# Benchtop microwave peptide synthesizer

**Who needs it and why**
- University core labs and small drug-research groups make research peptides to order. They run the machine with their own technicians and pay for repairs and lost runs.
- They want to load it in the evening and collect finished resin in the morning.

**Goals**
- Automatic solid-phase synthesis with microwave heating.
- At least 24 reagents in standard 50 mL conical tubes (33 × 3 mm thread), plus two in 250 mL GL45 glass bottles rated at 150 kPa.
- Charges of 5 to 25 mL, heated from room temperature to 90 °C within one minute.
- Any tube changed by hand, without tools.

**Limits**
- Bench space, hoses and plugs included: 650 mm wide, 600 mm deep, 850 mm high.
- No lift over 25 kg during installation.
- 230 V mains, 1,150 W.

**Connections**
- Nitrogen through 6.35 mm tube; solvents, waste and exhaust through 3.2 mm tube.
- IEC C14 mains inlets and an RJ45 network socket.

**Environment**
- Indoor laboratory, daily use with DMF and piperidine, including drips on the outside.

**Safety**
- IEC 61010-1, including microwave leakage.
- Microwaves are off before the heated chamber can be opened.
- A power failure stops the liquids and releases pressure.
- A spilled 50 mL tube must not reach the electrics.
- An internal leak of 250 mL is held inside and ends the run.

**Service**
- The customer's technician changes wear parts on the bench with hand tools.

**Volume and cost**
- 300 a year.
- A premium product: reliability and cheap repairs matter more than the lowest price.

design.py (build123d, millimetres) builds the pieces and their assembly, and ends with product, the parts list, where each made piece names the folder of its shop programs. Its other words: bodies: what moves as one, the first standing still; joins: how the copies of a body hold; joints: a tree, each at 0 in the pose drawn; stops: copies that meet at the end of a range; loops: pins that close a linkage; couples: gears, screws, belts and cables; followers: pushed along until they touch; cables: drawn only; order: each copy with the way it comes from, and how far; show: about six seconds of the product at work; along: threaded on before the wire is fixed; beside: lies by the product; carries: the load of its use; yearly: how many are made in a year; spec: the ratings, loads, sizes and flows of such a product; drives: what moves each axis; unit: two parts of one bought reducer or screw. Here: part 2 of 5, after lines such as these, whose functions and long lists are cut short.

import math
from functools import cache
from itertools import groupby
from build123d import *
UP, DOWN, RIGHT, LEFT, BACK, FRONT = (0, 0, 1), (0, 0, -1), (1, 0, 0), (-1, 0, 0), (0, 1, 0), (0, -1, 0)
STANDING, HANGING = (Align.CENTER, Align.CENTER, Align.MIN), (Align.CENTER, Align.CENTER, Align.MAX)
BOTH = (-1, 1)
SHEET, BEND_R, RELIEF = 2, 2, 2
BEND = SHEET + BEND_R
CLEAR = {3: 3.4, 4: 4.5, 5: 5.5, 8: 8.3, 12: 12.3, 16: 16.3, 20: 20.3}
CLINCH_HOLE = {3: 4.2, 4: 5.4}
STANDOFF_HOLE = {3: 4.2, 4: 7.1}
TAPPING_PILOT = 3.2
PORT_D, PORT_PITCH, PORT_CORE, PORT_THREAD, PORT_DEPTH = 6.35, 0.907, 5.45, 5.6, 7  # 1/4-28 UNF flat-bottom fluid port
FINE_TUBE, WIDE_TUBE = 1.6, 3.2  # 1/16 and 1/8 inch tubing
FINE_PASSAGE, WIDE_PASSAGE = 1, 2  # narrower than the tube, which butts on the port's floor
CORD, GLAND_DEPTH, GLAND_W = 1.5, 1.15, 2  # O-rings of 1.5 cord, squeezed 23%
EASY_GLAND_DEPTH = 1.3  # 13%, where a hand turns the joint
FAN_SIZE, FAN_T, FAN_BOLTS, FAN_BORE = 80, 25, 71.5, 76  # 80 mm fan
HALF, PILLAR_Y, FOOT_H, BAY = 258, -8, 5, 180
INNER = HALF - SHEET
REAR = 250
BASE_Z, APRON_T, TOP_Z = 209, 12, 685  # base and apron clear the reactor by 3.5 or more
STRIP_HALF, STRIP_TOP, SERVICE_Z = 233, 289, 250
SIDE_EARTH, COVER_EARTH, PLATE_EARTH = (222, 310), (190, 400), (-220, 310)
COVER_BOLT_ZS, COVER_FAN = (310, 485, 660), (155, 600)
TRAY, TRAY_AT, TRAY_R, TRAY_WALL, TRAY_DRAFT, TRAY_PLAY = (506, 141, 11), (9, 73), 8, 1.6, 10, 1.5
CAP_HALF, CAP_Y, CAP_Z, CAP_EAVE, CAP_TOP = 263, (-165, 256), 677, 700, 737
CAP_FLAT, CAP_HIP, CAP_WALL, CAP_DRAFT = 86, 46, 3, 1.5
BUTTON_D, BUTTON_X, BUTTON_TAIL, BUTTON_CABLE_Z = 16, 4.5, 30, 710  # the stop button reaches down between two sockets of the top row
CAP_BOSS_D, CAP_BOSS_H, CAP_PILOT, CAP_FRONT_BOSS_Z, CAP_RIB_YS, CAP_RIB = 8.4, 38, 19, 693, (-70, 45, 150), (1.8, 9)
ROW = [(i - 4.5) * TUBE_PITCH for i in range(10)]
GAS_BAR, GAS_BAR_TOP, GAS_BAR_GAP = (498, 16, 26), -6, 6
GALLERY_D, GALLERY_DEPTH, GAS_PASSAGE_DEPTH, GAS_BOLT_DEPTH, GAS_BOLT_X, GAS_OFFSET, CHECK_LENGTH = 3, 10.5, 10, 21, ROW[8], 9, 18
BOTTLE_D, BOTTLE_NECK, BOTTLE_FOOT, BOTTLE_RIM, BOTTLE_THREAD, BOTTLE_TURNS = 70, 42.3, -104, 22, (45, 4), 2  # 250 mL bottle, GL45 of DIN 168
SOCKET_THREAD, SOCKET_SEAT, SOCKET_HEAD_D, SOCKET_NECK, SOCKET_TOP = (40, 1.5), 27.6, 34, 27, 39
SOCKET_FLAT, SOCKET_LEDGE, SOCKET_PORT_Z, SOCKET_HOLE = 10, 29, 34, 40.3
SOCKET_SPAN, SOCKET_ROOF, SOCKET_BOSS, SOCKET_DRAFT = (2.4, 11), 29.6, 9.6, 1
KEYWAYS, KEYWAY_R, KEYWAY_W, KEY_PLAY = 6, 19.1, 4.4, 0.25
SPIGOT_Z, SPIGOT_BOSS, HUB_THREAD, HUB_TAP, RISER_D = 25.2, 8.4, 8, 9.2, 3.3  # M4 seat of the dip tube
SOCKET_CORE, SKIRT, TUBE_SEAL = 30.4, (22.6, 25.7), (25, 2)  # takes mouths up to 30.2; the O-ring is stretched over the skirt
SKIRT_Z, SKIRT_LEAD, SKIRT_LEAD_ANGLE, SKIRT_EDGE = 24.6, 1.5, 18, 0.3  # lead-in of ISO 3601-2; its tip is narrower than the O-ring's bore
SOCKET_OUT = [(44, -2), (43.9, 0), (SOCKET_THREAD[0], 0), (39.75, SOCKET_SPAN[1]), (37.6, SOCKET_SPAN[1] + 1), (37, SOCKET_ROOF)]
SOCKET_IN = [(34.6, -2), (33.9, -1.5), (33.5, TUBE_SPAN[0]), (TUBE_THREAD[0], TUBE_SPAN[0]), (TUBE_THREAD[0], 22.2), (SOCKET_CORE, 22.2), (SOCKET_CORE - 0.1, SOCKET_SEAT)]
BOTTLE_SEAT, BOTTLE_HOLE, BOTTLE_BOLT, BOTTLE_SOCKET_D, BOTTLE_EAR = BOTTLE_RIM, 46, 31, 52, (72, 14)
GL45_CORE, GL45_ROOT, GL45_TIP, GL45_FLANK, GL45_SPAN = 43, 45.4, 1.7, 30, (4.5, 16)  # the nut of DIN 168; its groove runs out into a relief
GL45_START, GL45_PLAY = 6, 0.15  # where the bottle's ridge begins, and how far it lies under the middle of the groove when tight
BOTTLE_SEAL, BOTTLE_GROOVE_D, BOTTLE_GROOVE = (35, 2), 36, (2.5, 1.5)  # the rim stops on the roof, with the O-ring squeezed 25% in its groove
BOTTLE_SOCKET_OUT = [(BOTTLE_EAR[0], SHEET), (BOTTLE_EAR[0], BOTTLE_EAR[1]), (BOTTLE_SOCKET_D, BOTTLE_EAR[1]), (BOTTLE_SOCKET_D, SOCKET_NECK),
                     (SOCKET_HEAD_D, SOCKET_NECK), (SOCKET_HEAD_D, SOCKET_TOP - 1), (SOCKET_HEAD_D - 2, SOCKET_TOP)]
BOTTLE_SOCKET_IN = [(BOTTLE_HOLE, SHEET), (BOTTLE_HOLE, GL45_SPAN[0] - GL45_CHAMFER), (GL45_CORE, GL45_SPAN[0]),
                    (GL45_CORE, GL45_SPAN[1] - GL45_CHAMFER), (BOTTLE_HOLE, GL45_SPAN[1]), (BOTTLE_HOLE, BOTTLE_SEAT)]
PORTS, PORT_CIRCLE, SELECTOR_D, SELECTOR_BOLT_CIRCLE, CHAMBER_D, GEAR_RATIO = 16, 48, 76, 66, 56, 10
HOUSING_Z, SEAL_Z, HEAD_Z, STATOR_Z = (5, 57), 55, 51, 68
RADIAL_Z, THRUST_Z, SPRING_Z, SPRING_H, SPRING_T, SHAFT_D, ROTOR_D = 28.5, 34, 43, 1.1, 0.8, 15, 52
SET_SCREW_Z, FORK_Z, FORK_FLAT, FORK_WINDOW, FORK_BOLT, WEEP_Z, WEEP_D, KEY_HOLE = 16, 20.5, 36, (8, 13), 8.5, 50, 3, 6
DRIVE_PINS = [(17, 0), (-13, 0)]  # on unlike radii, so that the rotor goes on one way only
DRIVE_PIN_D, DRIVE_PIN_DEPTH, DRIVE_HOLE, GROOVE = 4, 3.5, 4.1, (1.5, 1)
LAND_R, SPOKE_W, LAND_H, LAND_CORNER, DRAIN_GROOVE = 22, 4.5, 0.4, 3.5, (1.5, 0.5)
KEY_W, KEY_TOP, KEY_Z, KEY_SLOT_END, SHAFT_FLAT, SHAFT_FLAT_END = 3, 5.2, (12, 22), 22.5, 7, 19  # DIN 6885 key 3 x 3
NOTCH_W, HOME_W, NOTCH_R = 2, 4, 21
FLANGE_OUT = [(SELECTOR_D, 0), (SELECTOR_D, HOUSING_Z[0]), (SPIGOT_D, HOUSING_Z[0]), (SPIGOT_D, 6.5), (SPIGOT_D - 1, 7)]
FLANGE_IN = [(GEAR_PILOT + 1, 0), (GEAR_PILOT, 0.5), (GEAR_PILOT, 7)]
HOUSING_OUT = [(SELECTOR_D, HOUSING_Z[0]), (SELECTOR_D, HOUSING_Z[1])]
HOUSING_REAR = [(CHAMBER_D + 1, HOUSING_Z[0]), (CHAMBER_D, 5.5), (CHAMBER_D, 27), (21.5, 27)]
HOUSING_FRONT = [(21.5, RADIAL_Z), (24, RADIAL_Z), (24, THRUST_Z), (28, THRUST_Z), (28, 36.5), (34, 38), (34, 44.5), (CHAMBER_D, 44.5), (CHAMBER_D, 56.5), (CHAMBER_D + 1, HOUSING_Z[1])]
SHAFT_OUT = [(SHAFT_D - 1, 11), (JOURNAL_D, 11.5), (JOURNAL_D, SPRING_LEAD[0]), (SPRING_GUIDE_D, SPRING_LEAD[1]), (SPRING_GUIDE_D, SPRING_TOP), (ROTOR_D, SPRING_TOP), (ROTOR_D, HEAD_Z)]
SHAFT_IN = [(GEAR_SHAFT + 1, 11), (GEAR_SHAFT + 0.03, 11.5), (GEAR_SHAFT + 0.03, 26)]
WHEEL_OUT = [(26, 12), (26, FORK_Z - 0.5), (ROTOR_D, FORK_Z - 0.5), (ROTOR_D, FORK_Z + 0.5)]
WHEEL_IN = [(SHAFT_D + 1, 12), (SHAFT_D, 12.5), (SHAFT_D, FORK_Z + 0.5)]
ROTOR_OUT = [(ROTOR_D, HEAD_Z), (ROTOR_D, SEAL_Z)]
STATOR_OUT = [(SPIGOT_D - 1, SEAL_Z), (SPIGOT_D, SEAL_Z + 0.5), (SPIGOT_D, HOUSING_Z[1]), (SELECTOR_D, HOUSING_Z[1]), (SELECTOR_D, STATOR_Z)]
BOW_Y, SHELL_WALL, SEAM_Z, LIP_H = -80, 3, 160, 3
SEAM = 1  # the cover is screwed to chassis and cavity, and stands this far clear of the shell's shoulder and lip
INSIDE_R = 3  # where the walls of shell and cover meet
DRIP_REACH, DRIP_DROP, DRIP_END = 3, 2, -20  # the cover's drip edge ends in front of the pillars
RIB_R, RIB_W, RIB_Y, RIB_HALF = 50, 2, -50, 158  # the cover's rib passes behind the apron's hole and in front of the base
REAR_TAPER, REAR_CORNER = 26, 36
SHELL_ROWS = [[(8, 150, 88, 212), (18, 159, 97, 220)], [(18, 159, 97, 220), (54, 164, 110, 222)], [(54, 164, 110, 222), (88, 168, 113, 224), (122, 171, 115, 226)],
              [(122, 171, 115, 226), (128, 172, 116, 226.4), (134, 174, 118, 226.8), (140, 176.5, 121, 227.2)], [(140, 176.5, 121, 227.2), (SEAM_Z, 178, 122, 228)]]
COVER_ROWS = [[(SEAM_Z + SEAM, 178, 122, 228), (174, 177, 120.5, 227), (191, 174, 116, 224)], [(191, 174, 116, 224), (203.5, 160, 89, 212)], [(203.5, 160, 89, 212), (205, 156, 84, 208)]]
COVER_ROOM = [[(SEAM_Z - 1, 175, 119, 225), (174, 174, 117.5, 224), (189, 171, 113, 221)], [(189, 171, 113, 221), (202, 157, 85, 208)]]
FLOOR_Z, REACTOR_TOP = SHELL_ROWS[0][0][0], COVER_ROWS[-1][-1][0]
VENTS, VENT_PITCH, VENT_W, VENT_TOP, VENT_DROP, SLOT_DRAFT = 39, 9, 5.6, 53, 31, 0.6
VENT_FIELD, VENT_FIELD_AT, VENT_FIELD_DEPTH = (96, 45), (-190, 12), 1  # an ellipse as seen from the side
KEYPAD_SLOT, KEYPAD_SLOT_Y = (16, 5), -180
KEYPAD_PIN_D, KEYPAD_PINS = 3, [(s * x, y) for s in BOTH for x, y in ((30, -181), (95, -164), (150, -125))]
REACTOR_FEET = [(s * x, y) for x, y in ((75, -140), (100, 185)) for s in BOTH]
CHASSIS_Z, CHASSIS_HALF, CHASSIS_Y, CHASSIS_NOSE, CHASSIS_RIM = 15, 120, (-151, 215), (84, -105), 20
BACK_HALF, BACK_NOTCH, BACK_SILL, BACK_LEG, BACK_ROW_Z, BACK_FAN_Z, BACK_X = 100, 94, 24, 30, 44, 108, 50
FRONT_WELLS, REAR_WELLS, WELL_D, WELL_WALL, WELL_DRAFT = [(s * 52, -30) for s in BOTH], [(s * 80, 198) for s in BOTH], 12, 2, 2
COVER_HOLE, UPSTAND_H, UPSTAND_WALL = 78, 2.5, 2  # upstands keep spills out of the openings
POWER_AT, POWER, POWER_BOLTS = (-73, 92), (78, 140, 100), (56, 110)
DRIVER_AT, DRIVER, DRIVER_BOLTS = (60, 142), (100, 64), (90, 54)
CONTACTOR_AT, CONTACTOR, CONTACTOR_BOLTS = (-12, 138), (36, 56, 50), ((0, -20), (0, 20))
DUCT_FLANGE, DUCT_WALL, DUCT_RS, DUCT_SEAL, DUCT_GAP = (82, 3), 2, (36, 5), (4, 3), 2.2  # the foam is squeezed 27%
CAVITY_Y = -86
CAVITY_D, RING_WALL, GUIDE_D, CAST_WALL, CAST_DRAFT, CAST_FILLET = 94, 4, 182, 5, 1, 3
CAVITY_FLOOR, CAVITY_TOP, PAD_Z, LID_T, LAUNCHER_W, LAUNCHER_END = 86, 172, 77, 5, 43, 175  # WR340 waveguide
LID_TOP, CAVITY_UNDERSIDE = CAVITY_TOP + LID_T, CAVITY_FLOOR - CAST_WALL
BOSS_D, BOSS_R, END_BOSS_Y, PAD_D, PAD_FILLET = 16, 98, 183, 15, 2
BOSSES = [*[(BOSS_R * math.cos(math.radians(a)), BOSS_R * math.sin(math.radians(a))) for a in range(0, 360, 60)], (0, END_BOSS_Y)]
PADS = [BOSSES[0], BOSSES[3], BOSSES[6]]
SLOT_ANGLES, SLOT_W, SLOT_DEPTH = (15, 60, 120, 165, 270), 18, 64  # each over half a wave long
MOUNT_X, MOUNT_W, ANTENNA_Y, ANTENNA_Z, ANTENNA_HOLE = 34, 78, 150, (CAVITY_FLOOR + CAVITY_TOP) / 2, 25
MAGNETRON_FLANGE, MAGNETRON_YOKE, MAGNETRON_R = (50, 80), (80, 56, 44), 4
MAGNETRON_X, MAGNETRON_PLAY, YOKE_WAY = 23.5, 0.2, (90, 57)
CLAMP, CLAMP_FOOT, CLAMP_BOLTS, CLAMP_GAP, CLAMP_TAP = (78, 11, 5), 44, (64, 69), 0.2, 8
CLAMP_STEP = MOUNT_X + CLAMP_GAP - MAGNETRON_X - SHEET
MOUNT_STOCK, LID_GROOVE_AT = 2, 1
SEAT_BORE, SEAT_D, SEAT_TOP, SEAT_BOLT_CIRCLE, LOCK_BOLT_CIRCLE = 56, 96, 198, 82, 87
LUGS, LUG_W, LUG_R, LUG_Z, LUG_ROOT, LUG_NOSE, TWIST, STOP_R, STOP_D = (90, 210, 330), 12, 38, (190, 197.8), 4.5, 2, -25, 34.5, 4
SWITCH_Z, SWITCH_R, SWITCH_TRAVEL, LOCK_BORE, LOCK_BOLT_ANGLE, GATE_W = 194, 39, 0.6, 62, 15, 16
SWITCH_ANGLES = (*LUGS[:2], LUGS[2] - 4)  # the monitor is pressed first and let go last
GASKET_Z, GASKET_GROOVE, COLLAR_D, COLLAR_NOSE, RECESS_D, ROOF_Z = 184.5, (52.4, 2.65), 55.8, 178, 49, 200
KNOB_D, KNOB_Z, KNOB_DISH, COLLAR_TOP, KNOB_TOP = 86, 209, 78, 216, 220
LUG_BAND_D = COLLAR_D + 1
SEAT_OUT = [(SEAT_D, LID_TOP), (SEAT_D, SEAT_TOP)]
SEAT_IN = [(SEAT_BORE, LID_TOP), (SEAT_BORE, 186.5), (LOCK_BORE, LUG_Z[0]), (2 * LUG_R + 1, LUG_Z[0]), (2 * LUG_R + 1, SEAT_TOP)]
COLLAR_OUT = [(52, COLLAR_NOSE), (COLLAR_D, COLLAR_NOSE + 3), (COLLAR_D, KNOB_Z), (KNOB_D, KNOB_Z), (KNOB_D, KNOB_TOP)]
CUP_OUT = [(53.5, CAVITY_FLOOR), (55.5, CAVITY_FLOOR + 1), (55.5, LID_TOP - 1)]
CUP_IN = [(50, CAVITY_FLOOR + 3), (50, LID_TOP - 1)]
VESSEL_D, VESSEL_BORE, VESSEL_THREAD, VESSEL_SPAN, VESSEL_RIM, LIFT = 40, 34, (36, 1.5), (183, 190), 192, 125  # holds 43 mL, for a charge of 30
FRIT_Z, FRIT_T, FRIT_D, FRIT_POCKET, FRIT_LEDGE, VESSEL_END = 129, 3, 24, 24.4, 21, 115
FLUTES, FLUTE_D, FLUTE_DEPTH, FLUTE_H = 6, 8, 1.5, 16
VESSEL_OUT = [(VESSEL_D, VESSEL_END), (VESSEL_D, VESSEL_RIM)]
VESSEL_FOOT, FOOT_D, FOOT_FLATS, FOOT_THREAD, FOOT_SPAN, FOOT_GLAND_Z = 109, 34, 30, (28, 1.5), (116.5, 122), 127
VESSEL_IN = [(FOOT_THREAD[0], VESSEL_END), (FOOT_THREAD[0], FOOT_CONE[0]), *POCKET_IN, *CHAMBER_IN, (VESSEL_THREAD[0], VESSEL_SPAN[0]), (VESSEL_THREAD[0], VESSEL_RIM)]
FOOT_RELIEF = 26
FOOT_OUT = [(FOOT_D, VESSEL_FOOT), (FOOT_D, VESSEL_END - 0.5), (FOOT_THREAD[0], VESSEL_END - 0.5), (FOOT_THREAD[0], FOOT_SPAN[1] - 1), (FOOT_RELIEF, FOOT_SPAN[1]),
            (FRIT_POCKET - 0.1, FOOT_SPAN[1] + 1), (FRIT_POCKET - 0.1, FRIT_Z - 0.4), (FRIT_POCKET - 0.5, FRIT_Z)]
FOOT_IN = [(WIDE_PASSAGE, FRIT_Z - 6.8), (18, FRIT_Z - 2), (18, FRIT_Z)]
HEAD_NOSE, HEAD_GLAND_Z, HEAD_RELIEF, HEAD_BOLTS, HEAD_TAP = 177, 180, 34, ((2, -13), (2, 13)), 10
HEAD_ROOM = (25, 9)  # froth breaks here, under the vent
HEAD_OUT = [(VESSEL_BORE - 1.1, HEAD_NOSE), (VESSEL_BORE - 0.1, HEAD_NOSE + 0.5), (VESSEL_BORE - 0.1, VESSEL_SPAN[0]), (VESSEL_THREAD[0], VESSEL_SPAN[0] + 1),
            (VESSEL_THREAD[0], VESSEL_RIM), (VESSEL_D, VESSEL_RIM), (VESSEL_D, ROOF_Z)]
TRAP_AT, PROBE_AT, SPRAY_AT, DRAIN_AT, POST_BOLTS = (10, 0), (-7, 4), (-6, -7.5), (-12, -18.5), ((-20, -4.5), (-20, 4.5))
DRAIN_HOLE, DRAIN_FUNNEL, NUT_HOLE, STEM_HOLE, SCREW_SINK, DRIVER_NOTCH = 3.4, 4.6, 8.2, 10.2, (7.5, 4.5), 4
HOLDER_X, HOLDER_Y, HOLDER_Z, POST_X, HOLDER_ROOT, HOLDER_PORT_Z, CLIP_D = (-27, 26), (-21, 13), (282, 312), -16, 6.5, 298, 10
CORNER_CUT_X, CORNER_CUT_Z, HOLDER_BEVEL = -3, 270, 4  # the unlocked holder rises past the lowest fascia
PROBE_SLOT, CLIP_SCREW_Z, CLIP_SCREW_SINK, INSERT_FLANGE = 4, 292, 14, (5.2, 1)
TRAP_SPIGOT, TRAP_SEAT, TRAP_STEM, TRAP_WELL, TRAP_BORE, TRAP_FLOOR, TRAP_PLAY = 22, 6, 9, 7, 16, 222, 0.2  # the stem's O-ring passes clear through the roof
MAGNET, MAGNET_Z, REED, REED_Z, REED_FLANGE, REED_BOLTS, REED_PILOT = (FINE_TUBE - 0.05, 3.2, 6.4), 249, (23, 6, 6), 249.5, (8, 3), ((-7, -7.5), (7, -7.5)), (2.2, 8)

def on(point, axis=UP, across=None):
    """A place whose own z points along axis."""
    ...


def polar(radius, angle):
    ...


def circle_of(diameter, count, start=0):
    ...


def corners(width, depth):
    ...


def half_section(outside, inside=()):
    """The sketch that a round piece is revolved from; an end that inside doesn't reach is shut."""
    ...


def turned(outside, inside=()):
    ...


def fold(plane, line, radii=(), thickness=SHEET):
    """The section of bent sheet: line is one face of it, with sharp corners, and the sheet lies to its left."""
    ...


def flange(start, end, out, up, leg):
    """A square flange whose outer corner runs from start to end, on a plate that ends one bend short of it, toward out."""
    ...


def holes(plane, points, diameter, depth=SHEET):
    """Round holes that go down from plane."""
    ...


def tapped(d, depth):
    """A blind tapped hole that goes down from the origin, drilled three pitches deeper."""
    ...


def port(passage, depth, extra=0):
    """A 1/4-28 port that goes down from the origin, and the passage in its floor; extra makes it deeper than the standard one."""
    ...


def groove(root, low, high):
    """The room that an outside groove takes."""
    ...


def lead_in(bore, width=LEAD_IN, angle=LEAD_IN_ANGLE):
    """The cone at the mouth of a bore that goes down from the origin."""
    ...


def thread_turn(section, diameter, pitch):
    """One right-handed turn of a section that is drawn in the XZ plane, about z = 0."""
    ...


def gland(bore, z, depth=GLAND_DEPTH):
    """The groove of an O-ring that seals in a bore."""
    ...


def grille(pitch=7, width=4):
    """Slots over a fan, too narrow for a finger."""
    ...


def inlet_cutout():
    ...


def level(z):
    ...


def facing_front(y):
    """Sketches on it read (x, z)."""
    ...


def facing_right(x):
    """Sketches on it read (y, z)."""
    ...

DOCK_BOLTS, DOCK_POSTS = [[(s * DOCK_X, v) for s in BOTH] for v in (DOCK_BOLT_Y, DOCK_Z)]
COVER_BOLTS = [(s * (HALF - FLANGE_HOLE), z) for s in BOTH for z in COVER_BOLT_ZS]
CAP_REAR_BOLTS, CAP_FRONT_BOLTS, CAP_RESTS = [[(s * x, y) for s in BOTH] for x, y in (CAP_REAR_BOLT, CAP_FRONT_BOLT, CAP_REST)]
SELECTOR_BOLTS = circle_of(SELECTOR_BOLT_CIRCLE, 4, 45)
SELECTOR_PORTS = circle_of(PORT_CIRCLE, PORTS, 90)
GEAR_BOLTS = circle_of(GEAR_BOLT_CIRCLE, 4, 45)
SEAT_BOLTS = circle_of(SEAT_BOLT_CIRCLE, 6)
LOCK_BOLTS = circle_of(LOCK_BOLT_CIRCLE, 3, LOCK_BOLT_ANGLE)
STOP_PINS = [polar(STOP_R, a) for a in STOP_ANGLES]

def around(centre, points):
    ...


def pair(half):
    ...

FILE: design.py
@cache
def make_rear_cover():
    with BuildPart() as cover:
        with BuildSketch(facing_front(REAR)):
            with Locations((0, (STRIP_TOP + CAP_Z) / 2)):
                RectangleRounded(2 * INNER, CAP_Z - STRIP_TOP - 1, 2)
            with Locations(*COVER_BOLTS):
                Circle(CLEAR[4] / 2, mode=Mode.SUBTRACT)
            with Locations(COVER_EARTH):
                Circle(2, mode=Mode.SUBTRACT)
            with Locations(COVER_FAN):
                add(grille(), mode=Mode.SUBTRACT)
            with Locations((0, COVER_BOLT_ZS[0] + 30)):
                with GridLocations(80, 10, 5, 4):
                    SlotOverall(64, 4, mode=Mode.SUBTRACT)
        extrude(amount=SHEET)
    return cover.part


def roof(inset=0):
    """The cap's hipped roof as a solid, or with inset the room under it."""
    lean, mid, deep = (CAP_EAVE - CAP_Z) * math.tan(math.radians(CAP_DRAFT)), sum(CAP_Y) / 2, (CAP_Y[1] - CAP_Y[0]) / 2
    with BuildPart() as solid:
        for plane, centre, half, flat, mode in ((Plane.XZ, 0, CAP_HALF, CAP_FLAT, Mode.ADD), (Plane.YZ, mid, deep, deep - CAP_HIP, Mode.INTERSECT)):
            with BuildSketch(plane):
                side = [(half + lean, 2 * CAP_Z - CAP_EAVE), (half - lean, CAP_EAVE), (flat, CAP_TOP)]
                Polygon(*[(centre + x, z) for x, z in side], *[(centre - x, z) for x, z in side[::-1]], align=None)
                if inset:
                    offset(amount=-inset, kind=Kind.INTERSECTION)
            extrude(amount=2 * CAP_HALF, both=True, mode=mode)
        split(bisect_by=level(CAP_Z))
        fillet([e for e in solid.edges() if e.center().Z > CAP_Z + 1], CAP_WALL + 1 - inset)
    return solid.part


@cache
def cap_room():
    """What the core leaves empty: the room, less bosses and ribs."""
    with BuildPart() as room:
        add(roof(CAP_WALL))
        with Locations(*[(x, y, TOP_Z) for x, y in CAP_REAR_BOLTS], *[(x, y, CAP_FRONT_BOSS_Z) for x, y in CAP_FRONT_BOLTS]):
            Cone(CAP_BOSS_D / 2, CAP_BOSS_D / 2 + 0.5, CAP_BOSS_H, align=STANDING, mode=Mode.SUBTRACT)
            Cone(TAPPING_PILOT / 2 + 0.1, TAPPING_PILOT / 2 - 0.1, CAP_PILOT, align=STANDING)
        with BuildSketch(level(TOP_Z)):
            with Locations(*CAP_RESTS):
                Rectangle(CAP_RIB[0], 20)
        extrude(amount=CAP_BOSS_H, taper=-0.6, mode=Mode.SUBTRACT)
        for y in CAP_RIB_YS:
            with BuildSketch(facing_right(0)):
                with Locations((y, CAP_TOP - CAP_WALL - CAP_RIB[1])):
                    Trapezoid(CAP_RIB[0] + 0.1, 2 * CAP_RIB[1], 89, rotation=180, align=(Align.CENTER, Align.MAX))
            extrude(amount=CAP_HALF, both=True, mode=Mode.SUBTRACT)
    return room.part


CAP_SLOPE = [Vector(BUTTON_X, CAP_Y[0] + (CAP_EAVE - CAP_Z) * math.tan(math.radians(CAP_DRAFT)), CAP_EAVE), Vector(BUTTON_X, CAP_Y[0] + CAP_HIP, CAP_TOP)]
BUTTON_PLACE = on(CAP_SLOPE[0] + (CAP_SLOPE[1] - CAP_SLOPE[0]) * 0.6, (0, CAP_SLOPE[0].Z - CAP_SLOPE[1].Z, CAP_SLOPE[1].Y - CAP_SLOPE[0].Y))


@cache
def make_cap():
    """The stop button's hole is drilled square to the front slope."""
    with BuildPart() as cap:
        add(roof())
        add(cap_room(), mode=Mode.SUBTRACT)
        add(holes(Plane(BUTTON_PLACE).offset(1), [(0, 0)], CLEAR[BUTTON_D], CAP_WALL + 2), mode=Mode.SUBTRACT)
    return cap.part


def tray_form(inset):
    with BuildPart() as form:
        with BuildSketch(level(TRAY[2])):
            RectangleRounded(TRAY[0] - 2 * inset, TRAY[1] - 2 * inset, TRAY_R - inset)
        extrude(amount=inset - TRAY[2], taper=TRAY_DRAFT)
        fillet(form.edges().group_by(Axis.Z)[0], 5 - inset)
    return form.part


@cache
def make_drip_tray():
    with BuildPart() as tray:
        add(tray_form(0))
        add(tray_form(TRAY_WALL), mode=Mode.SUBTRACT)
    return tray.part


# ================================================================ sockets and gas manifolds
SOCKET_PORTS = [on((x, SOCKET_FLAT, SOCKET_PORT_Z), BACK) for x in (0, GAS_OFFSET)]


SOCKET_RISERS, RISER_TOP = [(0, 0), (GAS_OFFSET, 0)], SOCKET_PORT_Z + 1.5


def socket_ports():
    """Liquid leaves by the middle port, gas comes in beside it; both face the rear."""
    return [place * port(FINE_PASSAGE, SOCKET_FLAT) for place in SOCKET_PORTS]


def socket_pins():
    """The tapered risers; the middle one is tapped for the dip tube."""
    return [Location(at) * turned([(RISER_D + 0.1, z), (RISER_D - 0.05, RISER_TOP)]) for at, z in zip(SOCKET_RISERS, (SPIGOT_Z, SOCKET_SEAT))]


def socket_spigot():
    return turned([(SPIGOT_BOSS - 0.2, SPIGOT_Z), (SPIGOT_BOSS, SOCKET_SEAT)])


def socket_skirt():
    """The inner wall of the O-ring's groove; it enters the tube's mouth, and a cone with rounded edges leads the ring on."""
    crest = SKIRT[1] - 0.05
    tip = crest - 2 * SKIRT_LEAD * math.tan(math.radians(SKIRT_LEAD_ANGLE))
    outside, inside = [(tip, SKIRT_Z), (crest, SKIRT_Z + SKIRT_LEAD), (SKIRT[1], SOCKET_SEAT)], [(SKIRT[0], SOCKET_SEAT), (SKIRT[0] + 0.1, SKIRT_Z)]
    with BuildPart() as skirt:
        with BuildSketch(Plane.XZ) as section:
            Polygon(*[(d / 2, z) for d, z in outside + inside], align=None)
            fillet(section.vertices().sort_by(Axis.X)[2:4], SKIRT_EDGE)
        revolve()
    return skirt.part


@cache
def socket_outside():
    with BuildPart() as solid:
        revolve(half_section(SOCKET_OUT))
        with BuildSketch(level(SOCKET_ROOF)):
            with Locations((GAS_OFFSET / 2, SOCKET_FLAT + 1)):
                RectangleRounded(GAS_OFFSET + SOCKET_BOSS, SOCKET_FLAT - 0.6, 2, align=(Align.CENTER, Align.MAX))
        extrude(amount=SOCKET_PORT_Z + SOCKET_BOSS / 2 - SOCKET_ROOF, taper=SOCKET_DRAFT)
        for at, d in zip(SOCKET_RISERS, (SPIGOT_BOSS, 7)):
            with Locations((*at, SOCKET_ROOF)):
                Cone(d / 2, d / 2 - 0.2, RISER_TOP + 2 - SOCKET_ROOF, align=STANDING)
        with BuildSketch():
            with PolarLocations(KEYWAY_R, KEYWAYS, 90):
                Rectangle(2, KEYWAY_W, align=(Align.MIN, Align.CENTER))
        extrude(amount=SOCKET_SPAN[1] + 1, taper=-0.7, mode=Mode.SUBTRACT)
        with Locations((0, SOCKET_FLAT, SOCKET_ROOF)):
            Box(SOCKET_HEAD_D, 2, SOCKET_BOSS, align=(Align.CENTER, Align.MIN, Align.MIN), mode=Mode.SUBTRACT)
    return solid.part


@cache
def make_tube_socket():
    """Moulded; its threads are cut afterwards."""
    with BuildPart() as socket:
        add(socket_outside())
        revolve(half_section(SOCKET_IN), mode=Mode.SUBTRACT)
        add([socket_spigot(), socket_skirt()])
        add([*socket_pins(), *socket_ports(), holes(level(SPIGOT_Z + HUB_TAP), [(0, 0)], 4, HUB_TAP)], mode=Mode.SUBTRACT)
    return socket.part


@cache
def gl45_groove():
    root, inside = GL45_ROOT / 2, GL45_CORE / 2 - 0.2
    mouth = GL45_TIP + 2 * (root - inside) * math.tan(math.radians(GL45_FLANK))
    with BuildSketch(Plane.XZ) as section:
        Polygon((inside, -mouth / 2), (root, -GL45_TIP / 2), (root, GL45_TIP / 2), (inside, mouth / 2), align=None)
    return thread_turn(section.sketch, GL45_ROOT, BOTTLE_THREAD[1])


@cache
def make_bottle_socket():
    with BuildPart() as socket:
        revolve(half_section(BOTTLE_SOCKET_OUT, BOTTLE_SOCKET_IN))
        for lead in range(-1, BOTTLE_TURNS + 1):
            with Locations((0, 0, GL45_START + lead * BOTTLE_THREAD[1])):
                add(gl45_groove(), mode=Mode.SUBTRACT)
        Box(2 * BOTTLE_EAR[0], BOTTLE_SOCKET_D + 1, 2 * SOCKET_TOP, mode=Mode.INTERSECT)
        add(holes(level(BOTTLE_EAR[1]), pair(BOTTLE_BOLT), TAPPING_PILOT, BOTTLE_EAR[1]), mode=Mode.SUBTRACT)
        with Locations((0, SOCKET_FLAT, SOCKET_LEDGE)):
            Box(SOCKET_HEAD_D, SOCKET_HEAD_D, SOCKET_TOP, align=(Align.CENTER, Align.MIN, Align.MIN), mode=Mode.SUBTRACT)
        add([holes(level(RISER_TOP), SOCKET_RISERS, RISER_D, RISER_TOP - BOTTLE_SEAT), *socket_ports()], mode=Mode.SUBTRACT)
        add(holes(level(BOTTLE_SEAT + HUB_TAP), [(0, 0)], 4, HUB_TAP), mode=Mode.SUBTRACT)
        with BuildSketch(level(BOTTLE_SEAT)):
            Circle(BOTTLE_GROOVE_D / 2 + BOTTLE_GROOVE[0])
            Circle(BOTTLE_GROOVE_D / 2, mode=Mode.SUBTRACT)
        extrude(amount=BOTTLE_GROOVE[1], mode=Mode.SUBTRACT)
    return socket.part


GAS_PORT_XS = [x + GAS_OFFSET for x in ROW]


@cache
def make_gas_manifold():
    """A length of profile with one gallery; its origin is the middle of its top."""
    length, width, height = GAS_BAR
    with BuildPart() as bar:
        with BuildSketch(facing_right(-length / 2)):
            Rectangle(width, height, align=(Align.CENTER, Align.MAX))
            with Locations((0, -GALLERY_DEPTH)):
                Circle(GALLERY_D / 2, mode=Mode.SUBTRACT)
        extrude(amount=length)
        add(port(WIDE_PASSAGE, GAS_PASSAGE_DEPTH), mode=Mode.SUBTRACT)
        with Locations(*[(x, 0, 0) for x in GAS_PORT_XS]):
            add(port(FINE_PASSAGE, GAS_PASSAGE_DEPTH), mode=Mode.SUBTRACT)
        with Locations(*[on((s * length / 2, 0, -GALLERY_DEPTH), (s, 0, 0)) for s in BOTH]):
            add(port(FINE_TUBE, PORT_DEPTH + 1), mode=Mode.SUBTRACT)
        add(holes(facing_front(-width / 2), [(s * GAS_BOLT_X, -GAS_BOLT_DEPTH) for s in BOTH], CLEAR[4], width), mode=Mode.SUBTRACT)
    return bar.part


# ================================================================ rotary selector
@cache
def make_motor_flange():
    with BuildPart() as plate:
        revolve(half_section(FLANGE_OUT, FLANGE_IN))
        with Locations(*GEAR_BOLTS):
            Hole(CLEAR[3] / 2)
        with Locations(*SELECTOR_BOLTS):
            Hole(CLEAR[4] / 2)
    return plate.part


SELECTOR_TAP, FORK_TAP, FORK_PAD, WINDOW_R = 12, 6, 18, 2.5


@cache
def make_selector_housing():
    with BuildPart() as housing:
        revolve(half_section(HOUSING_OUT, HOUSING_REAR + HOUSING_FRONT))
        with Locations(*[on((x, y, z), way) for x, y in SELECTOR_BOLTS for z, way in zip(HOUSING_Z, (DOWN, UP))]):
            add(tapped(4, SELECTOR_TAP), mode=Mode.SUBTRACT)
        with BuildSketch(facing_front(FORK_FLAT)):
            with Locations((0, FORK_Z)):
                Rectangle(SELECTOR_D, FORK_PAD)
        extrude(amount=-SELECTOR_D, mode=Mode.SUBTRACT)
        with BuildSketch(facing_front(FORK_FLAT)):
            with Locations((0, FORK_Z)):
                RectangleRounded(*FORK_WINDOW, WINDOW_R)
        extrude(amount=FORK_FLAT - CHAMBER_D / 2 + 1, mode=Mode.SUBTRACT)
        with Locations(*[on((s * FORK_BOLT, FORK_FLAT, FORK_Z), BACK) for s in BOTH]):
            add(tapped(3, FORK_TAP), mode=Mode.SUBTRACT)
        for z, d in ((SET_SCREW_Z, KEY_HOLE), (WEEP_Z, WEEP_D)):
            add(holes(facing_front(-SELECTOR_D / 2), [(0, z)], d, SELECTOR_D / 2), mode=Mode.SUBTRACT)
    return housing.part


@cache
def make_selector_shaft():
    """It slides on the gearbox's key, so that the springs alone press the rotor; the flat clocks the encoder wheel."""
    with BuildPart() as shaft:
        revolve(half_section(SHAFT_OUT, SHAFT_IN))
        for d, depth in ((DRIVE_PIN_D, DRIVE_PIN_DEPTH), (DRIVE_PIN_D - 0.2, DRIVE_PIN_DEPTH + 0.7)):
            add(holes(level(HEAD_Z), DRIVE_PINS, d, depth), mode=Mode.SUBTRACT)
        with Locations((0, 0, KEY_SLOT_END)):
            Box(KEY_W, SHAFT_D, KEY_SLOT_END, align=(Align.CENTER, Align.MIN, Align.MAX), mode=Mode.SUBTRACT)
        with Locations((0, -SHAFT_FLAT, SHAFT_FLAT_END)):
            Box(SHAFT_D, SHAFT_D, SHAFT_FLAT_END, align=(Align.CENTER, Align.MAX, Align.MAX), mode=Mode.SUBTRACT)
    return shaft.part


@cache
def make_encoder_wheel():
    """One notch for each port; the wide one is home."""
    with BuildPart() as wheel:
        revolve(half_section(WHEEL_OUT, WHEEL_IN))
        with BuildSketch(level(FORK_Z)):
            with PolarLocations(ROTOR_D / 2, PORTS):
                SlotCenterToCenter(ROTOR_D - 2 * NOTCH_R, NOTCH_W)
            with Locations((0, ROTOR_D / 2)):
                SlotCenterToCenter(ROTOR_D - 2 * NOTCH_R, HOME_W, rotation=90)
        extrude(amount=1, both=True, mode=Mode.SUBTRACT)
        add(holes(facing_front(-ROTOR_D / 4), [(0, SET_SCREW_Z)], 4, ROTOR_D / 4), mode=Mode.SUBTRACT)
    return wheel.part


def rotor_relief():
    """All of the rotor's face but its lands: a ring over the outer ports, and a spoke to the middle one."""
    with BuildSketch() as relief:
        with Locations(Location((0, 0), 90)):
            Circle(LAND_R)
        SlotCenterPoint((0, ROTOR_D / 4), (0, 0), SPOKE_W, mode=Mode.SUBTRACT)
        fillet(relief.vertices().group_by(Axis.Y)[-1], LAND_CORNER)
    return relief.sketch


@cache
def make_rotor_seal():
    """Its groove joins the stator's middle port to one of the outer ones. What creeps past a land drains by the pins' holes to the weep hole."""
    with BuildPart() as rotor:
        revolve(half_section(ROTOR_OUT))
        extrude(level(SEAL_Z) * rotor_relief(), amount=LAND_H, dir=DOWN, mode=Mode.SUBTRACT)
        with BuildSketch(level(SEAL_Z)):
            SlotCenterPoint((0, PORT_CIRCLE / 4), (0, 0), GROOVE[0])
        extrude(amount=-GROOVE[1], mode=Mode.SUBTRACT)
        add(holes(level(SEAL_Z), DRIVE_PINS, DRIVE_HOLE, SEAL_Z - HEAD_Z), mode=Mode.SUBTRACT)
        with BuildSketch(level(HEAD_Z)):
            with Locations(*[Location(pin, 0 if pin[0] > 0 else 180) for pin in DRIVE_PINS]):
                Rectangle(ROTOR_D / 2, DRAIN_GROOVE[0], align=(Align.MIN, Align.CENTER))
        extrude(amount=DRAIN_GROOVE[1], mode=Mode.SUBTRACT)
    return rotor.part


@cache
def make_selector_stator():
    with BuildPart() as stator:
        revolve(half_section(STATOR_OUT))
        with Locations(*[(x, y, STATOR_Z) for x, y in [(0, 0), *SELECTOR_PORTS]]):
            add(port(FINE_PASSAGE, STATOR_Z - SEAL_Z), mode=Mode.SUBTRACT)
        with Locations(*SELECTOR_BOLTS):
            Hole(CLEAR[4] / 2)
    return stator.part


# ================================================================ reactor housing
def plan(z, half, bow, rear, inset=0):
    """The reactor's outline at one height: an elliptical bow, and sides that close in toward the rear."""
    half, bow, rear = half - inset, bow - inset, rear - inset
    with BuildSketch(level(z)) as outline:
        with BuildLine():
            EllipticalCenterArc((0, BOW_Y), half, bow, start_angle=180, arc_size=180)
            for s in BOTH:
                TangentArc((s * half, BOW_Y), (s * (half - REAR_TAPER), rear), tangent=(0, 1))
            Line((REAR_TAPER - half, rear), (half - REAR_TAPER, rear))
        make_face()
        fillet(outline.vertices().group_by(Axis.Y)[-1], REAR_CORNER - inset)
    return outline.sketch


def skin(bands):
    """A solid through the outlines: smooth within each band, with a crease between bands."""
    with BuildPart() as solid:
        for rows in bands:
            loft([plan(*row) for row in rows], clean=False)
    return solid.part


def creases(solid, *heights):
    """The edges that run round it at those heights."""
    return [edge for edge in solid.edges() for z in heights if all(abs((edge @ t).Z - z) < 0.01 for t in (0, 0.5, 1))]


def vent_field():
    """What is sunk round the vents: an arched field that runs out at the shell's lower edge."""
    low, high = SHELL_ROWS[1]
    bands = [[[2 * a - b for a, b in zip(low, high)], high], SHELL_ROWS[2]]
    with BuildPart() as field:
        with BuildSketch(facing_right(0)):
            with Locations(VENT_FIELD_AT):
                Ellipse(*VENT_FIELD)
        extrude(amount=HALF, both=True)
        add(skin([[(*row, VENT_FIELD_DEPTH) for row in rows] for rows in bands]), mode=Mode.SUBTRACT)
    return field.part


@cache
def shell_outside():
    with BuildPart() as solid:
        add(skin(SHELL_ROWS))
        add(vent_field(), mode=Mode.SUBTRACT)
        extrude(plan(*SHELL_ROWS[-1][-1], 1.7), amount=LIP_H, dir=UP)
    return solid.part


@cache
def shell_room():
    bands = [[(*row, SHELL_WALL + 0.1) for row in rows] for rows in SHELL_ROWS]
    bands[0][0] = (FLOOR_Z + SHELL_WALL, *SHELL_ROWS[0][0][1:], 1.2)
    bands[-1][-1] = (SEAM_Z + LIP_H, *bands[-1][-1][1:])
    with BuildPart() as room:
        add(skin(bands))
        fillet(creases(room, *[row[0] for row in bands[0]]), INSIDE_R)
        with Locations(*[(x, y, CHASSIS_Z) for x, y in REACTOR_FEET]):
            Cone(5.1, 5, CHASSIS_Z - FLOOR_Z, align=HANGING, mode=Mode.SUBTRACT)
    return room.part


@cache
def vent_slots():
    """Evenly spaced round the bow's lower edge; the band tapers off at both ends."""
    _, half, bow, _ = SHELL_ROWS[0][0]
    edge = EllipticalCenterArc((0, BOW_Y), half, bow, start_angle=180, arc_size=180).edge()
    slots = []
    for k in range(-(VENTS // 2), VENTS // 2 + 1):
        place = 0.5 + k * VENT_PITCH / edge.length
        top = VENT_TOP - VENT_DROP * (abs(k) / (VENTS // 2)) ** 6
        with BuildPart() as slot:
            with BuildSketch(Plane(edge @ place + Vector(0, 0, FLOOR_Z - 1), x_dir=edge % place, z_dir=UP)):
                with Locations((0, SHELL_WALL)):
                    Rectangle(VENT_W, 40, align=(Align.CENTER, Align.MAX))
            extrude(amount=top - FLOOR_Z + 1, taper=SLOT_DRAFT)
        slots.append(slot.part)
    return slots


def shell_core_cuts():
    """The notch for the chassis's back, and the holes for the feet."""
    with BuildPart() as tool:
        with BuildSketch(facing_front(CHASSIS_Y[1] - 5)):
            with Locations((0, BACK_SILL)):
                Trapezoid(2 * BACK_NOTCH + 10, SEAM_Z + LIP_H - BACK_SILL, 88, rotation=180, align=(Align.CENTER, Align.MAX))
        extrude(amount=-30)
        add(holes(level(CHASSIS_Z), REACTOR_FEET, CLEAR[4], CHASSIS_Z - FLOOR_Z))
    return tool.part


@cache
def make_reactor_shell():
    with BuildPart() as shell:
        add(shell_outside())
        add(shell_room(), mode=Mode.SUBTRACT)
        add(vent_slots(), mode=Mode.SUBTRACT)
        add(shell_core_cuts(), mode=Mode.SUBTRACT)
    return shell.part


def well(diameter, floor):
    """A drafted opening as a solid, from its floor up past the cover's upstands."""
    height = REACTOR_TOP + UPSTAND_H + 1 - floor
    return turned([(diameter, floor), (diameter + 2 * height * math.tan(math.radians(WELL_DRAFT)), floor + height)])


def upstand(diameter, floor):
    """The solid round a well's mouth."""
    foot = diameter + 2 * (REACTOR_TOP - floor) * math.tan(math.radians(WELL_DRAFT)) + 2 * UPSTAND_WALL
    return turned([(foot, REACTOR_TOP), (foot - 0.2, REACTOR_TOP + UPSTAND_H)])

@cache
def cover_room():
    with BuildPart() as room:
        add(skin(COVER_ROOM))
        fillet(creases(room, *[row[0] for row in COVER_ROOM[1]]), INSIDE_R)
        extrude(plan(SEAM_Z + SEAM + LIP_H, *COVER_ROWS[0][0][1:], 1.5), amount=LIP_H + 2 * SEAM, dir=DOWN)
        with Locations(*FRONT_WELLS, *REAR_WELLS):
            add(well(WELL_D + 2 * WELL_WALL, LID_TOP), mode=Mode.SUBTRACT)
    return room.part


def drip_lip():
    """Round the cover's front: it hangs over the seam, clear of the shell."""
    foot, seam, edge = SEAM_Z - DRIP_DROP, SEAM_Z + SEAM, COVER_ROWS[0][0][1:]
    brow = (seam + 1, *edge, 0.1 - DRIP_REACH)
    with BuildPart() as lip:
        add(skin([[(foot, *edge, -DRIP_REACH), brow], [brow, (seam + 5, *edge, 1)]]))
        add(skin([[(foot - 1, *edge, -SEAM - 0.1), (seam, *edge, -SEAM)]]), mode=Mode.SUBTRACT)
        split(bisect_by=facing_front(DRIP_END))
    return lip.part


def spill_rib():
    """From side to side across the cover's top, and round behind all that drips through the apron's hole."""
    with BuildSketch() as rib:
        with Locations((0, CAVITY_Y)):
            Circle(RIB_R + RIB_W)
        with Locations((0, RIB_Y)):
            Rectangle(2 * RIB_HALF, RIB_W, align=(Align.CENTER, Align.MIN))
        with Locations((0, CAVITY_Y)):
            Circle(RIB_R, mode=Mode.SUBTRACT)
        with Locations((0, RIB_Y)):
            Rectangle(4 * RIB_R, 4 * RIB_R, align=(Align.CENTER, Align.MAX), mode=Mode.SUBTRACT)
    return rib.sketch


@cache
def cover_outside():
    with BuildPart() as solid:
        add(skin(COVER_ROWS))
        add(drip_lip())
        extrude(level(REACTOR_TOP - 2) * spill_rib(), amount=UPSTAND_H + 2, dir=UP)
        with Locations((0, CAVITY_Y)):
            add(upstand(COVER_HOLE, REACTOR_TOP - SHELL_WALL))
        with Locations(*FRONT_WELLS):
            add(upstand(WELL_D, LID_TOP + SHELL_WALL))
        with Locations(*FRONT_WELLS, *REAR_WELLS):
            add(well(WELL_D, LID_TOP + SHELL_WALL), mode=Mode.SUBTRACT)
    return solid.part


def keypad_pins():
    """The room that the keypad's pins take in the cover's bevel."""
    return holes(level(REACTOR_TOP), KEYPAD_PINS, KEYPAD_PIN_D, REACTOR_TOP - COVER_ROWS[1][0][0])


def cover_openings():
    with BuildPart() as tool:
        add(keypad_pins())
        with Locations((0, CAVITY_Y)):
            add(well(COVER_HOLE, REACTOR_TOP - SHELL_WALL))
        add(holes(level(LID_TOP + SHELL_WALL), FRONT_WELLS + REAR_WELLS, CLEAR[4], SHELL_WALL))
        with BuildSketch(level(REACTOR_TOP)):
            with Locations((0, KEYPAD_SLOT_Y)):
                RectangleRounded(*KEYPAD_SLOT, 2)
        extrude(amount=-16, taper=1)
    return tool.part


@cache
def make_reactor_cover():
    with BuildPart() as cover:
        add(cover_outside())
        add(cover_room(), mode=Mode.SUBTRACT)
        add(cover_openings(), mode=Mode.SUBTRACT)
    return cover.part


SPACERS = around((0, CAVITY_Y), PADS)


@cache
def make_reactor_chassis():
    (front, back), top, half = CHASSIS_Y, CHASSIS_Z + SHEET, CHASSIS_HALF - BEND
    with BuildPart() as chassis:
        with BuildSketch(level(top)):
            side = [(CHASSIS_NOSE[0], front), (half, CHASSIS_NOSE[1]), (half, back - 16), (BACK_HALF + RELIEF, back - BEND)]
            Polygon(*side, *[(-x, y) for x, y in side[::-1]], align=None)
            for points, d in [(REACTOR_FEET, CLINCH_HOLE[4]), (SPACERS, CLEAR[5]), (around(POWER_AT, corners(*POWER_BOLTS)), CLEAR[4]),
                              (around(CONTACTOR_AT, CONTACTOR_BOLTS), CLEAR[4]), (around(DRIVER_AT, corners(*DRIVER_BOLTS)), STANDOFF_HOLE[3])]:
                with Locations(*points):
                    Circle(d / 2, mode=Mode.SUBTRACT)
        extrude(amount=-SHEET)
        for s in BOTH:
            add(flange((s * CHASSIS_HALF, CHASSIS_NOSE[1] + RELIEF, CHASSIS_Z), (s * CHASSIS_HALF, back - 40, CHASSIS_Z), (s, 0, 0), UP, CHASSIS_RIM))
        line = [(back - BEND - 1, CHASSIS_Z), (back, CHASSIS_Z), (back, LID_TOP), (back - BACK_LEG, LID_TOP)]
        extrude(fold(Plane.YZ, line), amount=BACK_HALF, both=True)
        add(holes(level(LID_TOP), REAR_WELLS, CLINCH_HOLE[4]), mode=Mode.SUBTRACT)
        with BuildSketch(facing_front(back)):
            with Locations(*[(s * BACK_X, BACK_FAN_Z) for s in BOTH]):
                add(grille())
            with Locations((-BACK_X, BACK_ROW_Z)):
                add(inlet_cutout())
            for points, d in (([(0, BACK_ROW_Z)], 4), ([(BACK_X, BACK_ROW_Z)], CLEAR[12]), (DOCK_POSTS, STANDOFF_HOLE[4])):
                with Locations(*points):
                    Circle(d / 2)
        extrude(amount=SHEET, mode=Mode.SUBTRACT)
    return chassis.part


DUCT_LENGTH = CHASSIS_Y[1] - SHEET - FAN_T - (CAVITY_Y + ANTENNA_Y + MAGNETRON_YOKE[0] / 2) - DUCT_GAP
DUCT_MOUTH = Location((MAGNETRON_X + SHEET + MAGNETRON_YOKE[2] / 2 - BACK_X, ANTENNA_Z - BACK_FAN_Z, DUCT_LENGTH))


def duct_mouth(inset):
    """The outline of the magnetron's fins, as the duct meets them."""
    with BuildSketch() as mouth:
        RectangleRounded(MAGNETRON_YOKE[2] - 2 * inset, MAGNETRON_YOKE[1] - 2 * inset, DUCT_RS[1] - inset)
    return mouth.sketch


@cache
def make_duct():
    """From the magnetron's fins to its fan, which draws 5 L/s through them and out at the rear: 180 W warm that air by 30 K. Its origin lies on the fan."""
    with BuildPart() as duct:
        with BuildSketch():
            RectangleRounded(DUCT_FLANGE[0], DUCT_FLANGE[0], 5)
            RectangleRounded(FAN_BORE, FAN_BORE, DUCT_RS[0] - DUCT_WALL, mode=Mode.SUBTRACT)
            with Locations(*corners(FAN_BOLTS, FAN_BOLTS)):
                Circle(CLEAR[4] / 2, mode=Mode.SUBTRACT)
        extrude(amount=DUCT_FLANGE[1])
        for wall, rim, mode in ((DUCT_WALL, 0, Mode.ADD), (0, DUCT_SEAL[0], Mode.SUBTRACT)):
            with BuildSketch(level(DUCT_FLANGE[1]), mode=Mode.PRIVATE) as throat:
                RectangleRounded(FAN_BORE + 2 * wall, FAN_BORE + 2 * wall, DUCT_RS[0] - DUCT_WALL + wall)
            loft([throat.sketch, DUCT_MOUTH * duct_mouth(rim)], ruled=True, mode=mode)
    return duct.part


# ================================================================ cavity and collar
def keyhole(wall):
    """The waveguide's plan: a ring round the cavity, and the launcher that runs back to the magnetron."""
    with BuildSketch() as outline:
        Circle(GUIDE_D / 2 + wall)
        Rectangle(LAUNCHER_W + 2 * wall, LAUNCHER_END + wall, align=(Align.CENTER, Align.MIN))
        fillet(outline.vertices().group_by(Axis.Y)[-1], 6 + wall)
        fillet([v for v in outline.vertices() if 0 < v.Y < GUIDE_D / 2 + wall and abs(v.X) < LAUNCHER_W], 12 - wall)
    return outline.sketch


@cache
def cavity_casting(stock=0):
    """The casting, with stock on the faces that are machined."""
    top, slope = CAVITY_TOP + stock, math.tan(math.radians(CAST_DRAFT))
    deep, tall = top - CAVITY_FLOOR, top - CAVITY_UNDERSIDE
    boss_r = BOSS_D / 2 + tall * slope
    with BuildPart() as guide:
        extrude(level(top) * keyhole(0), amount=-deep, taper=CAST_DRAFT)
        with Locations((0, 0, top)):
            Cone(CAVITY_D / 2 + RING_WALL + deep * slope, CAVITY_D / 2 + RING_WALL, deep, align=HANGING, mode=Mode.SUBTRACT)
            Cone(CAVITY_D / 2 - deep * slope, CAVITY_D / 2, deep, align=HANGING)
        fillet(guide.edges().group_by(Axis.Z)[0], CAST_FILLET)
    with BuildPart() as casting:
        with BuildSketch(level(top)) as outline:
            add(keyhole(CAST_WALL))
            with Locations((0, ANTENNA_Y)):
                Rectangle(MOUNT_X + MOUNT_STOCK, MOUNT_W, align=(Align.MIN, Align.CENTER))
            fillet(outline.vertices().sort_by_distance((LAUNCHER_W / 2, ANTENNA_Y - MOUNT_W / 2))[0], CAST_FILLET + 1)
        extrude(amount=-tall, taper=-CAST_DRAFT)
        with Locations(*[(x, y, top) for x, y in BOSSES]):
            Cone(boss_r, BOSS_D / 2, tall, align=HANGING)
        with Locations(*[(x, y, CAVITY_UNDERSIDE) for x, y in PADS]):
            Cone(PAD_D / 2 - (CAVITY_UNDERSIDE - PAD_Z + stock) * slope, PAD_D / 2, CAVITY_UNDERSIDE - PAD_Z + stock, align=HANGING)
        fillet([e for e in casting.edges().filter_by(GeomType.CIRCLE) if abs(e.radius - PAD_D / 2) < 0.01], PAD_FILLET)
        add(guide.part, mode=Mode.SUBTRACT)
    return casting.part


CAVITY_TAP = 10
CLAMP_POSTS = around((ANTENNA_Y, ANTENNA_Z), corners(*CLAMP_BOLTS))


def magnetron_seat():
    """A pocket that locates the magnetron's flange, crossed by the way for its yoke; four posts stay for the clamps."""
    with BuildSketch(facing_right(MOUNT_X)) as seat:
        with Locations((ANTENNA_Y, ANTENNA_Z)):
            for size in ([side + 2 * MAGNETRON_PLAY for side in MAGNETRON_FLANGE], YOKE_WAY):
                RectangleRounded(*size, MAGNETRON_R + MAGNETRON_PLAY)
    return seat.sketch


@cache
def make_cavity():
    with BuildPart() as cavity:
        add(cavity_casting())
        with Locations((MOUNT_X, ANTENNA_Y, ANTENNA_Z)):
            Box(10, MOUNT_W + 8, 2 * ANTENNA_Z, align=(Align.MIN, Align.CENTER, Align.CENTER), mode=Mode.SUBTRACT)
        with Locations(*[(x, y, CAVITY_TOP) for x, y in BOSSES], *[on((x, y, PAD_Z), DOWN) for x, y in PADS]):
            add(tapped(5, CAVITY_TAP), mode=Mode.SUBTRACT)
        with BuildSketch(level(CAVITY_TOP)):
            with Locations(*[Location(polar(CAVITY_D / 2, a), a) for a in SLOT_ANGLES]):
                Rectangle(4 * RING_WALL, SLOT_W)
        extrude(amount=-SLOT_DEPTH, mode=Mode.SUBTRACT)
        add(holes(facing_right(MOUNT_X), [(ANTENNA_Y, ANTENNA_Z)], ANTENNA_HOLE, MOUNT_X), mode=Mode.SUBTRACT)
        extrude(magnetron_seat(), amount=MOUNT_X - MAGNETRON_X, dir=LEFT, mode=Mode.SUBTRACT)
        with Locations(*[on((MOUNT_X, y, z), RIGHT) for y, z in CLAMP_POSTS]):
            add(tapped(4, CLAMP_TAP), mode=Mode.SUBTRACT)
    return cavity.part


@cache
def make_magnetron_clamp():
    """Its foot bears on the magnetron's flange; its ends stand clear of the posts, so that the screws press the flange."""
    with BuildPart() as clamp:
        Box(CLAMP_FOOT, CLAMP[1], CLAMP_STEP, align=STANDING)
        with Locations((0, 0, CLAMP_STEP)):
            Box(*CLAMP, align=STANDING)
        with Locations(*pair(CLAMP_BOLTS[0] / 2)):
            Hole(CLEAR[4] / 2)
    return clamp.part


LID_TAPS, RING_GROOVE_R = around((0, -CAVITY_Y), FRONT_WELLS), CAVITY_D / 2 + LID_GROOVE_AT


@cache
def lid_blank():
    with BuildPart() as lid:
        with BuildSketch(level(CAVITY_TOP)):
            add(keyhole(CAST_WALL))
            with Locations(*BOSSES):
                Circle(BOSS_D / 2)
                Circle(CLEAR[5] / 2, mode=Mode.SUBTRACT)
            Circle(SEAT_BORE / 2, mode=Mode.SUBTRACT)
        extrude(amount=LID_T)
    return lid.part


@cache
def make_cavity_lid():
    """Conductive cords in its grooves close the seam between the screws, and bear on the slotted wall."""
    with BuildPart() as lid:
        add(lid_blank())
        with BuildSketch(level(CAVITY_TOP)):
            add(keyhole(LID_GROOVE_AT + GLAND_W))
            add(keyhole(LID_GROOVE_AT), mode=Mode.SUBTRACT)
            Circle(RING_GROOVE_R + GLAND_W)
            Circle(RING_GROOVE_R, mode=Mode.SUBTRACT)
        extrude(amount=GLAND_DEPTH, mode=Mode.SUBTRACT)
        with Locations(*[on((x, y, CAVITY_TOP), DOWN) for x, y in SEAT_BOLTS]):
            CounterSinkHole(CLEAR[4] / 2, 4.5, counter_sink_angle=90)
        add(holes(level(LID_TOP), LID_TAPS, 4, LID_T), mode=Mode.SUBTRACT)
    return lid.part


SEAT_TAP, LOCK_TAP, STOP_DEPTH = 8, 7, 5


def radial(radius, angle, z):
    """A place on a radius, its own z pointing outward."""
    return on((*polar(radius, angle), z), (*polar(1, angle), 0), UP)


@cache
def make_collar_seat():
    with BuildPart() as seat:
        revolve(half_section(SEAT_OUT, SEAT_IN))
        with Locations(*[on((x, y, LID_TOP), DOWN) for x, y in SEAT_BOLTS]):
            add(tapped(4, SEAT_TAP), mode=Mode.SUBTRACT)
        with Locations(*[(x, y, SEAT_TOP) for x, y in LOCK_BOLTS]):
            add(tapped(3, LOCK_TAP), mode=Mode.SUBTRACT)
        add(holes(level(LUG_Z[0]), STOP_PINS, STOP_D, STOP_DEPTH), mode=Mode.SUBTRACT)
        add(holes(level(LUG_Z[0]), STOP_PINS, STOP_D - 0.2, STOP_DEPTH + 1), mode=Mode.SUBTRACT)
        with Locations(*[radial(SEAT_D / 2, a, SWITCH_Z) for a in SWITCH_ANGLES]):
            Cylinder(2.5, SEAT_D / 2 - LUG_R, align=HANGING, mode=Mode.SUBTRACT)
    return seat.part


@cache
def make_lock_plate():
    with BuildPart() as plate:
        with BuildSketch(level(SEAT_TOP)):
            Circle(SEAT_D / 2)
            Circle(LOCK_BORE / 2, mode=Mode.SUBTRACT)
            with PolarLocations(LUG_R / 2, len(LUGS), LUGS[0] + TWIST):
                RectangleRounded(LUG_R + 1, GATE_W, 1, mode=Mode.SUBTRACT)
            with Locations(*LOCK_BOLTS):
                Circle(CLEAR[3] / 2, mode=Mode.SUBTRACT)
        extrude(amount=SHEET)
    return plate.part


def lug_outline():
    with BuildSketch() as outline:
        Circle(LUG_BAND_D / 2)
        with PolarLocations(LUG_R, len(LUGS), LUGS[0]):
            Rectangle(LUG_R, LUG_W)
        Circle(LUG_R, mode=Mode.INTERSECT)
        for reach, radius in ((LUG_BAND_D / 2, LUG_ROOT), (LUG_R, LUG_NOSE)):
            fillet([v for v in outline.vertices() if abs(math.hypot(v.X, v.Y) - reach) < 0.01 and abs(v.Y) > 0.01], radius)
    return outline.sketch


ROOF_HOLES = [([TRAP_AT], STEM_HOLE), ([PROBE_AT, SPRAY_AT], NUT_HOLE), ([DRAIN_AT], DRAIN_HOLE), ([*HEAD_BOLTS, *POST_BOLTS], CLEAR[4])]


@cache
def make_collar():
    """The attenuator, which carries the vessel: its roof shuts the cavity, and the widest hole in it damps 2.45 GHz by 45 dB, dry or wet.
    Three lugs lock it and press the interlocks; drips on its dish run down the holes into the spill cup."""
    with BuildPart() as collar:
        revolve(half_section(COLLAR_OUT))
        with BuildSketch(level(LUG_Z[0])):
            add(lug_outline())
        extrude(amount=LUG_Z[1] - LUG_Z[0])
        add(groove(GASKET_GROOVE[0], GASKET_Z - GASKET_GROOVE[1] / 2, GASKET_Z + GASKET_GROOVE[1] / 2), mode=Mode.SUBTRACT)
        add([holes(level(ROOF_Z), [(0, 0)], RECESS_D, ROOF_Z - COLLAR_NOSE), holes(level(KNOB_TOP), [(0, 0)], KNOB_DISH, KNOB_TOP - COLLAR_TOP)], mode=Mode.SUBTRACT)
        for points, d in ROOF_HOLES:
            add(holes(level(COLLAR_TOP), points, d, COLLAR_TOP - ROOF_Z), mode=Mode.SUBTRACT)
        add([holes(level(COLLAR_TOP), HEAD_BOLTS, *SCREW_SINK), holes(level(ROOF_Z + SCREW_SINK[1]), POST_BOLTS, *SCREW_SINK)], mode=Mode.SUBTRACT)
        add([Location((*TRAP_AT, COLLAR_TOP)) * lead_in(STEM_HOLE), on((*DRAIN_AT, ROOF_Z), DOWN) * lead_in(DRAIN_HOLE, (DRAIN_FUNNEL - DRAIN_HOLE) / 2, 59)], mode=Mode.SUBTRACT)
    return collar.part


@cache
def make_spill_cup():
    with BuildPart() as cup:
        revolve(half_section(CUP_OUT, CUP_IN))
    return cup.part


# ================================================================ vessel, head and holder
FLUTE_CIRCLE = VESSEL_D + FLUTE_D - 2 * FLUTE_DEPTH


@cache
def make_vessel():
    """Fluted at its lower end for the fingers."""
    with BuildPart() as vessel:
        revolve(half_section(VESSEL_OUT, VESSEL_IN))
        add(holes(level(VESSEL_END + FLUTE_H), circle_of(FLUTE_CIRCLE, FLUTES), FLUTE_D, FLUTE_H), mode=Mode.SUBTRACT)
    return vessel.part


@cache
def make_vessel_foot():
    """It clamps the frit against the vessel's ledge, hot or cold, and comes off with a spanner to change it."""
    with BuildPart() as foot:
        revolve(half_section(FOOT_OUT, FOOT_IN))
        Box(2 * FOOT_D, FOOT_FLATS, FRIT_Z, align=STANDING, mode=Mode.INTERSECT)
        add([groove(FOOT_RELIEF, FOOT_OUT[1][1], FOOT_SPAN[0]), gland(FRIT_POCKET, FOOT_GLAND_Z)], mode=Mode.SUBTRACT)
        with Locations(on((0, 0, VESSEL_FOOT), DOWN)):
            add(port(WIDE_PASSAGE, FOOT_IN[0][1] - VESSEL_FOOT), mode=Mode.SUBTRACT)
    return foot.part


@cache
def make_vessel_head():
    """A plug under the collar's roof; its O-ring seals in the vessel's bore, however the thread settles.
    The nuts press the flanges of spray head and probe well onto the floors of their ports. The holder's screws lie captive over its flange, and are driven through two notches."""
    with BuildPart() as head:
        revolve(half_section(HEAD_OUT, [(HEAD_ROOM[0], HEAD_NOSE), (HEAD_ROOM[0], HEAD_NOSE + HEAD_ROOM[1])]))
        add([groove(HEAD_RELIEF, VESSEL_SPAN[1], VESSEL_RIM), gland(VESSEL_BORE, HEAD_GLAND_Z, EASY_GLAND_DEPTH)], mode=Mode.SUBTRACT)
        with Locations(*[(x, y, ROOF_Z) for x, y in (PROBE_AT, SPRAY_AT)]):
            add(port(WIDE_TUBE, ROOF_Z - HEAD_NOSE, INSERT_FLANGE[1]), mode=Mode.SUBTRACT)
        for d, depth in ((TRAP_STEM, TRAP_WELL), (WIDE_TUBE, ROOF_Z - HEAD_NOSE)):
            add(holes(level(ROOF_Z), [TRAP_AT], d, depth), mode=Mode.SUBTRACT)
        with Locations((*TRAP_AT, ROOF_Z)):
            add(lead_in(TRAP_STEM), mode=Mode.SUBTRACT)
        with Locations(*[(x, y, ROOF_Z) for x, y in HEAD_BOLTS]):
            add(tapped(4, HEAD_TAP), mode=Mode.SUBTRACT)
        add(holes(level(ROOF_Z), POST_BOLTS, DRIVER_NOTCH, ROOF_Z - VESSEL_RIM), mode=Mode.SUBTRACT)
    return head.part


POST_TAP, CLIP_DEPTH = 15, 40
REED_PLACE = on((POST_X, PROBE_AT[1], REED_Z), RIGHT, DOWN)
REED_SCREWS = [REED_PLACE * Location(at) for at in REED_BOLTS]
CORNER_CUT = [(CORNER_CUT_X, HOLDER_Y[1]), (HOLDER_X[0], HOLDER_Y[1] - (HOLDER_X[0] - CORNER_CUT_X) * math.tan(math.radians(TWIST)))]


def holder_outline():
    with BuildSketch() as outline:
        Polygon((HOLDER_X[0], COLLAR_TOP), (POST_X, COLLAR_TOP), (POST_X, HOLDER_Z[0]), (HOLDER_X[1], HOLDER_Z[0]), (HOLDER_X[1], HOLDER_Z[1]), (HOLDER_X[0], HOLDER_Z[1]), align=None)
        fillet(outline.vertices().sort_by_distance((POST_X, HOLDER_Z[0]))[0], HOLDER_ROOT)
    return outline.sketch
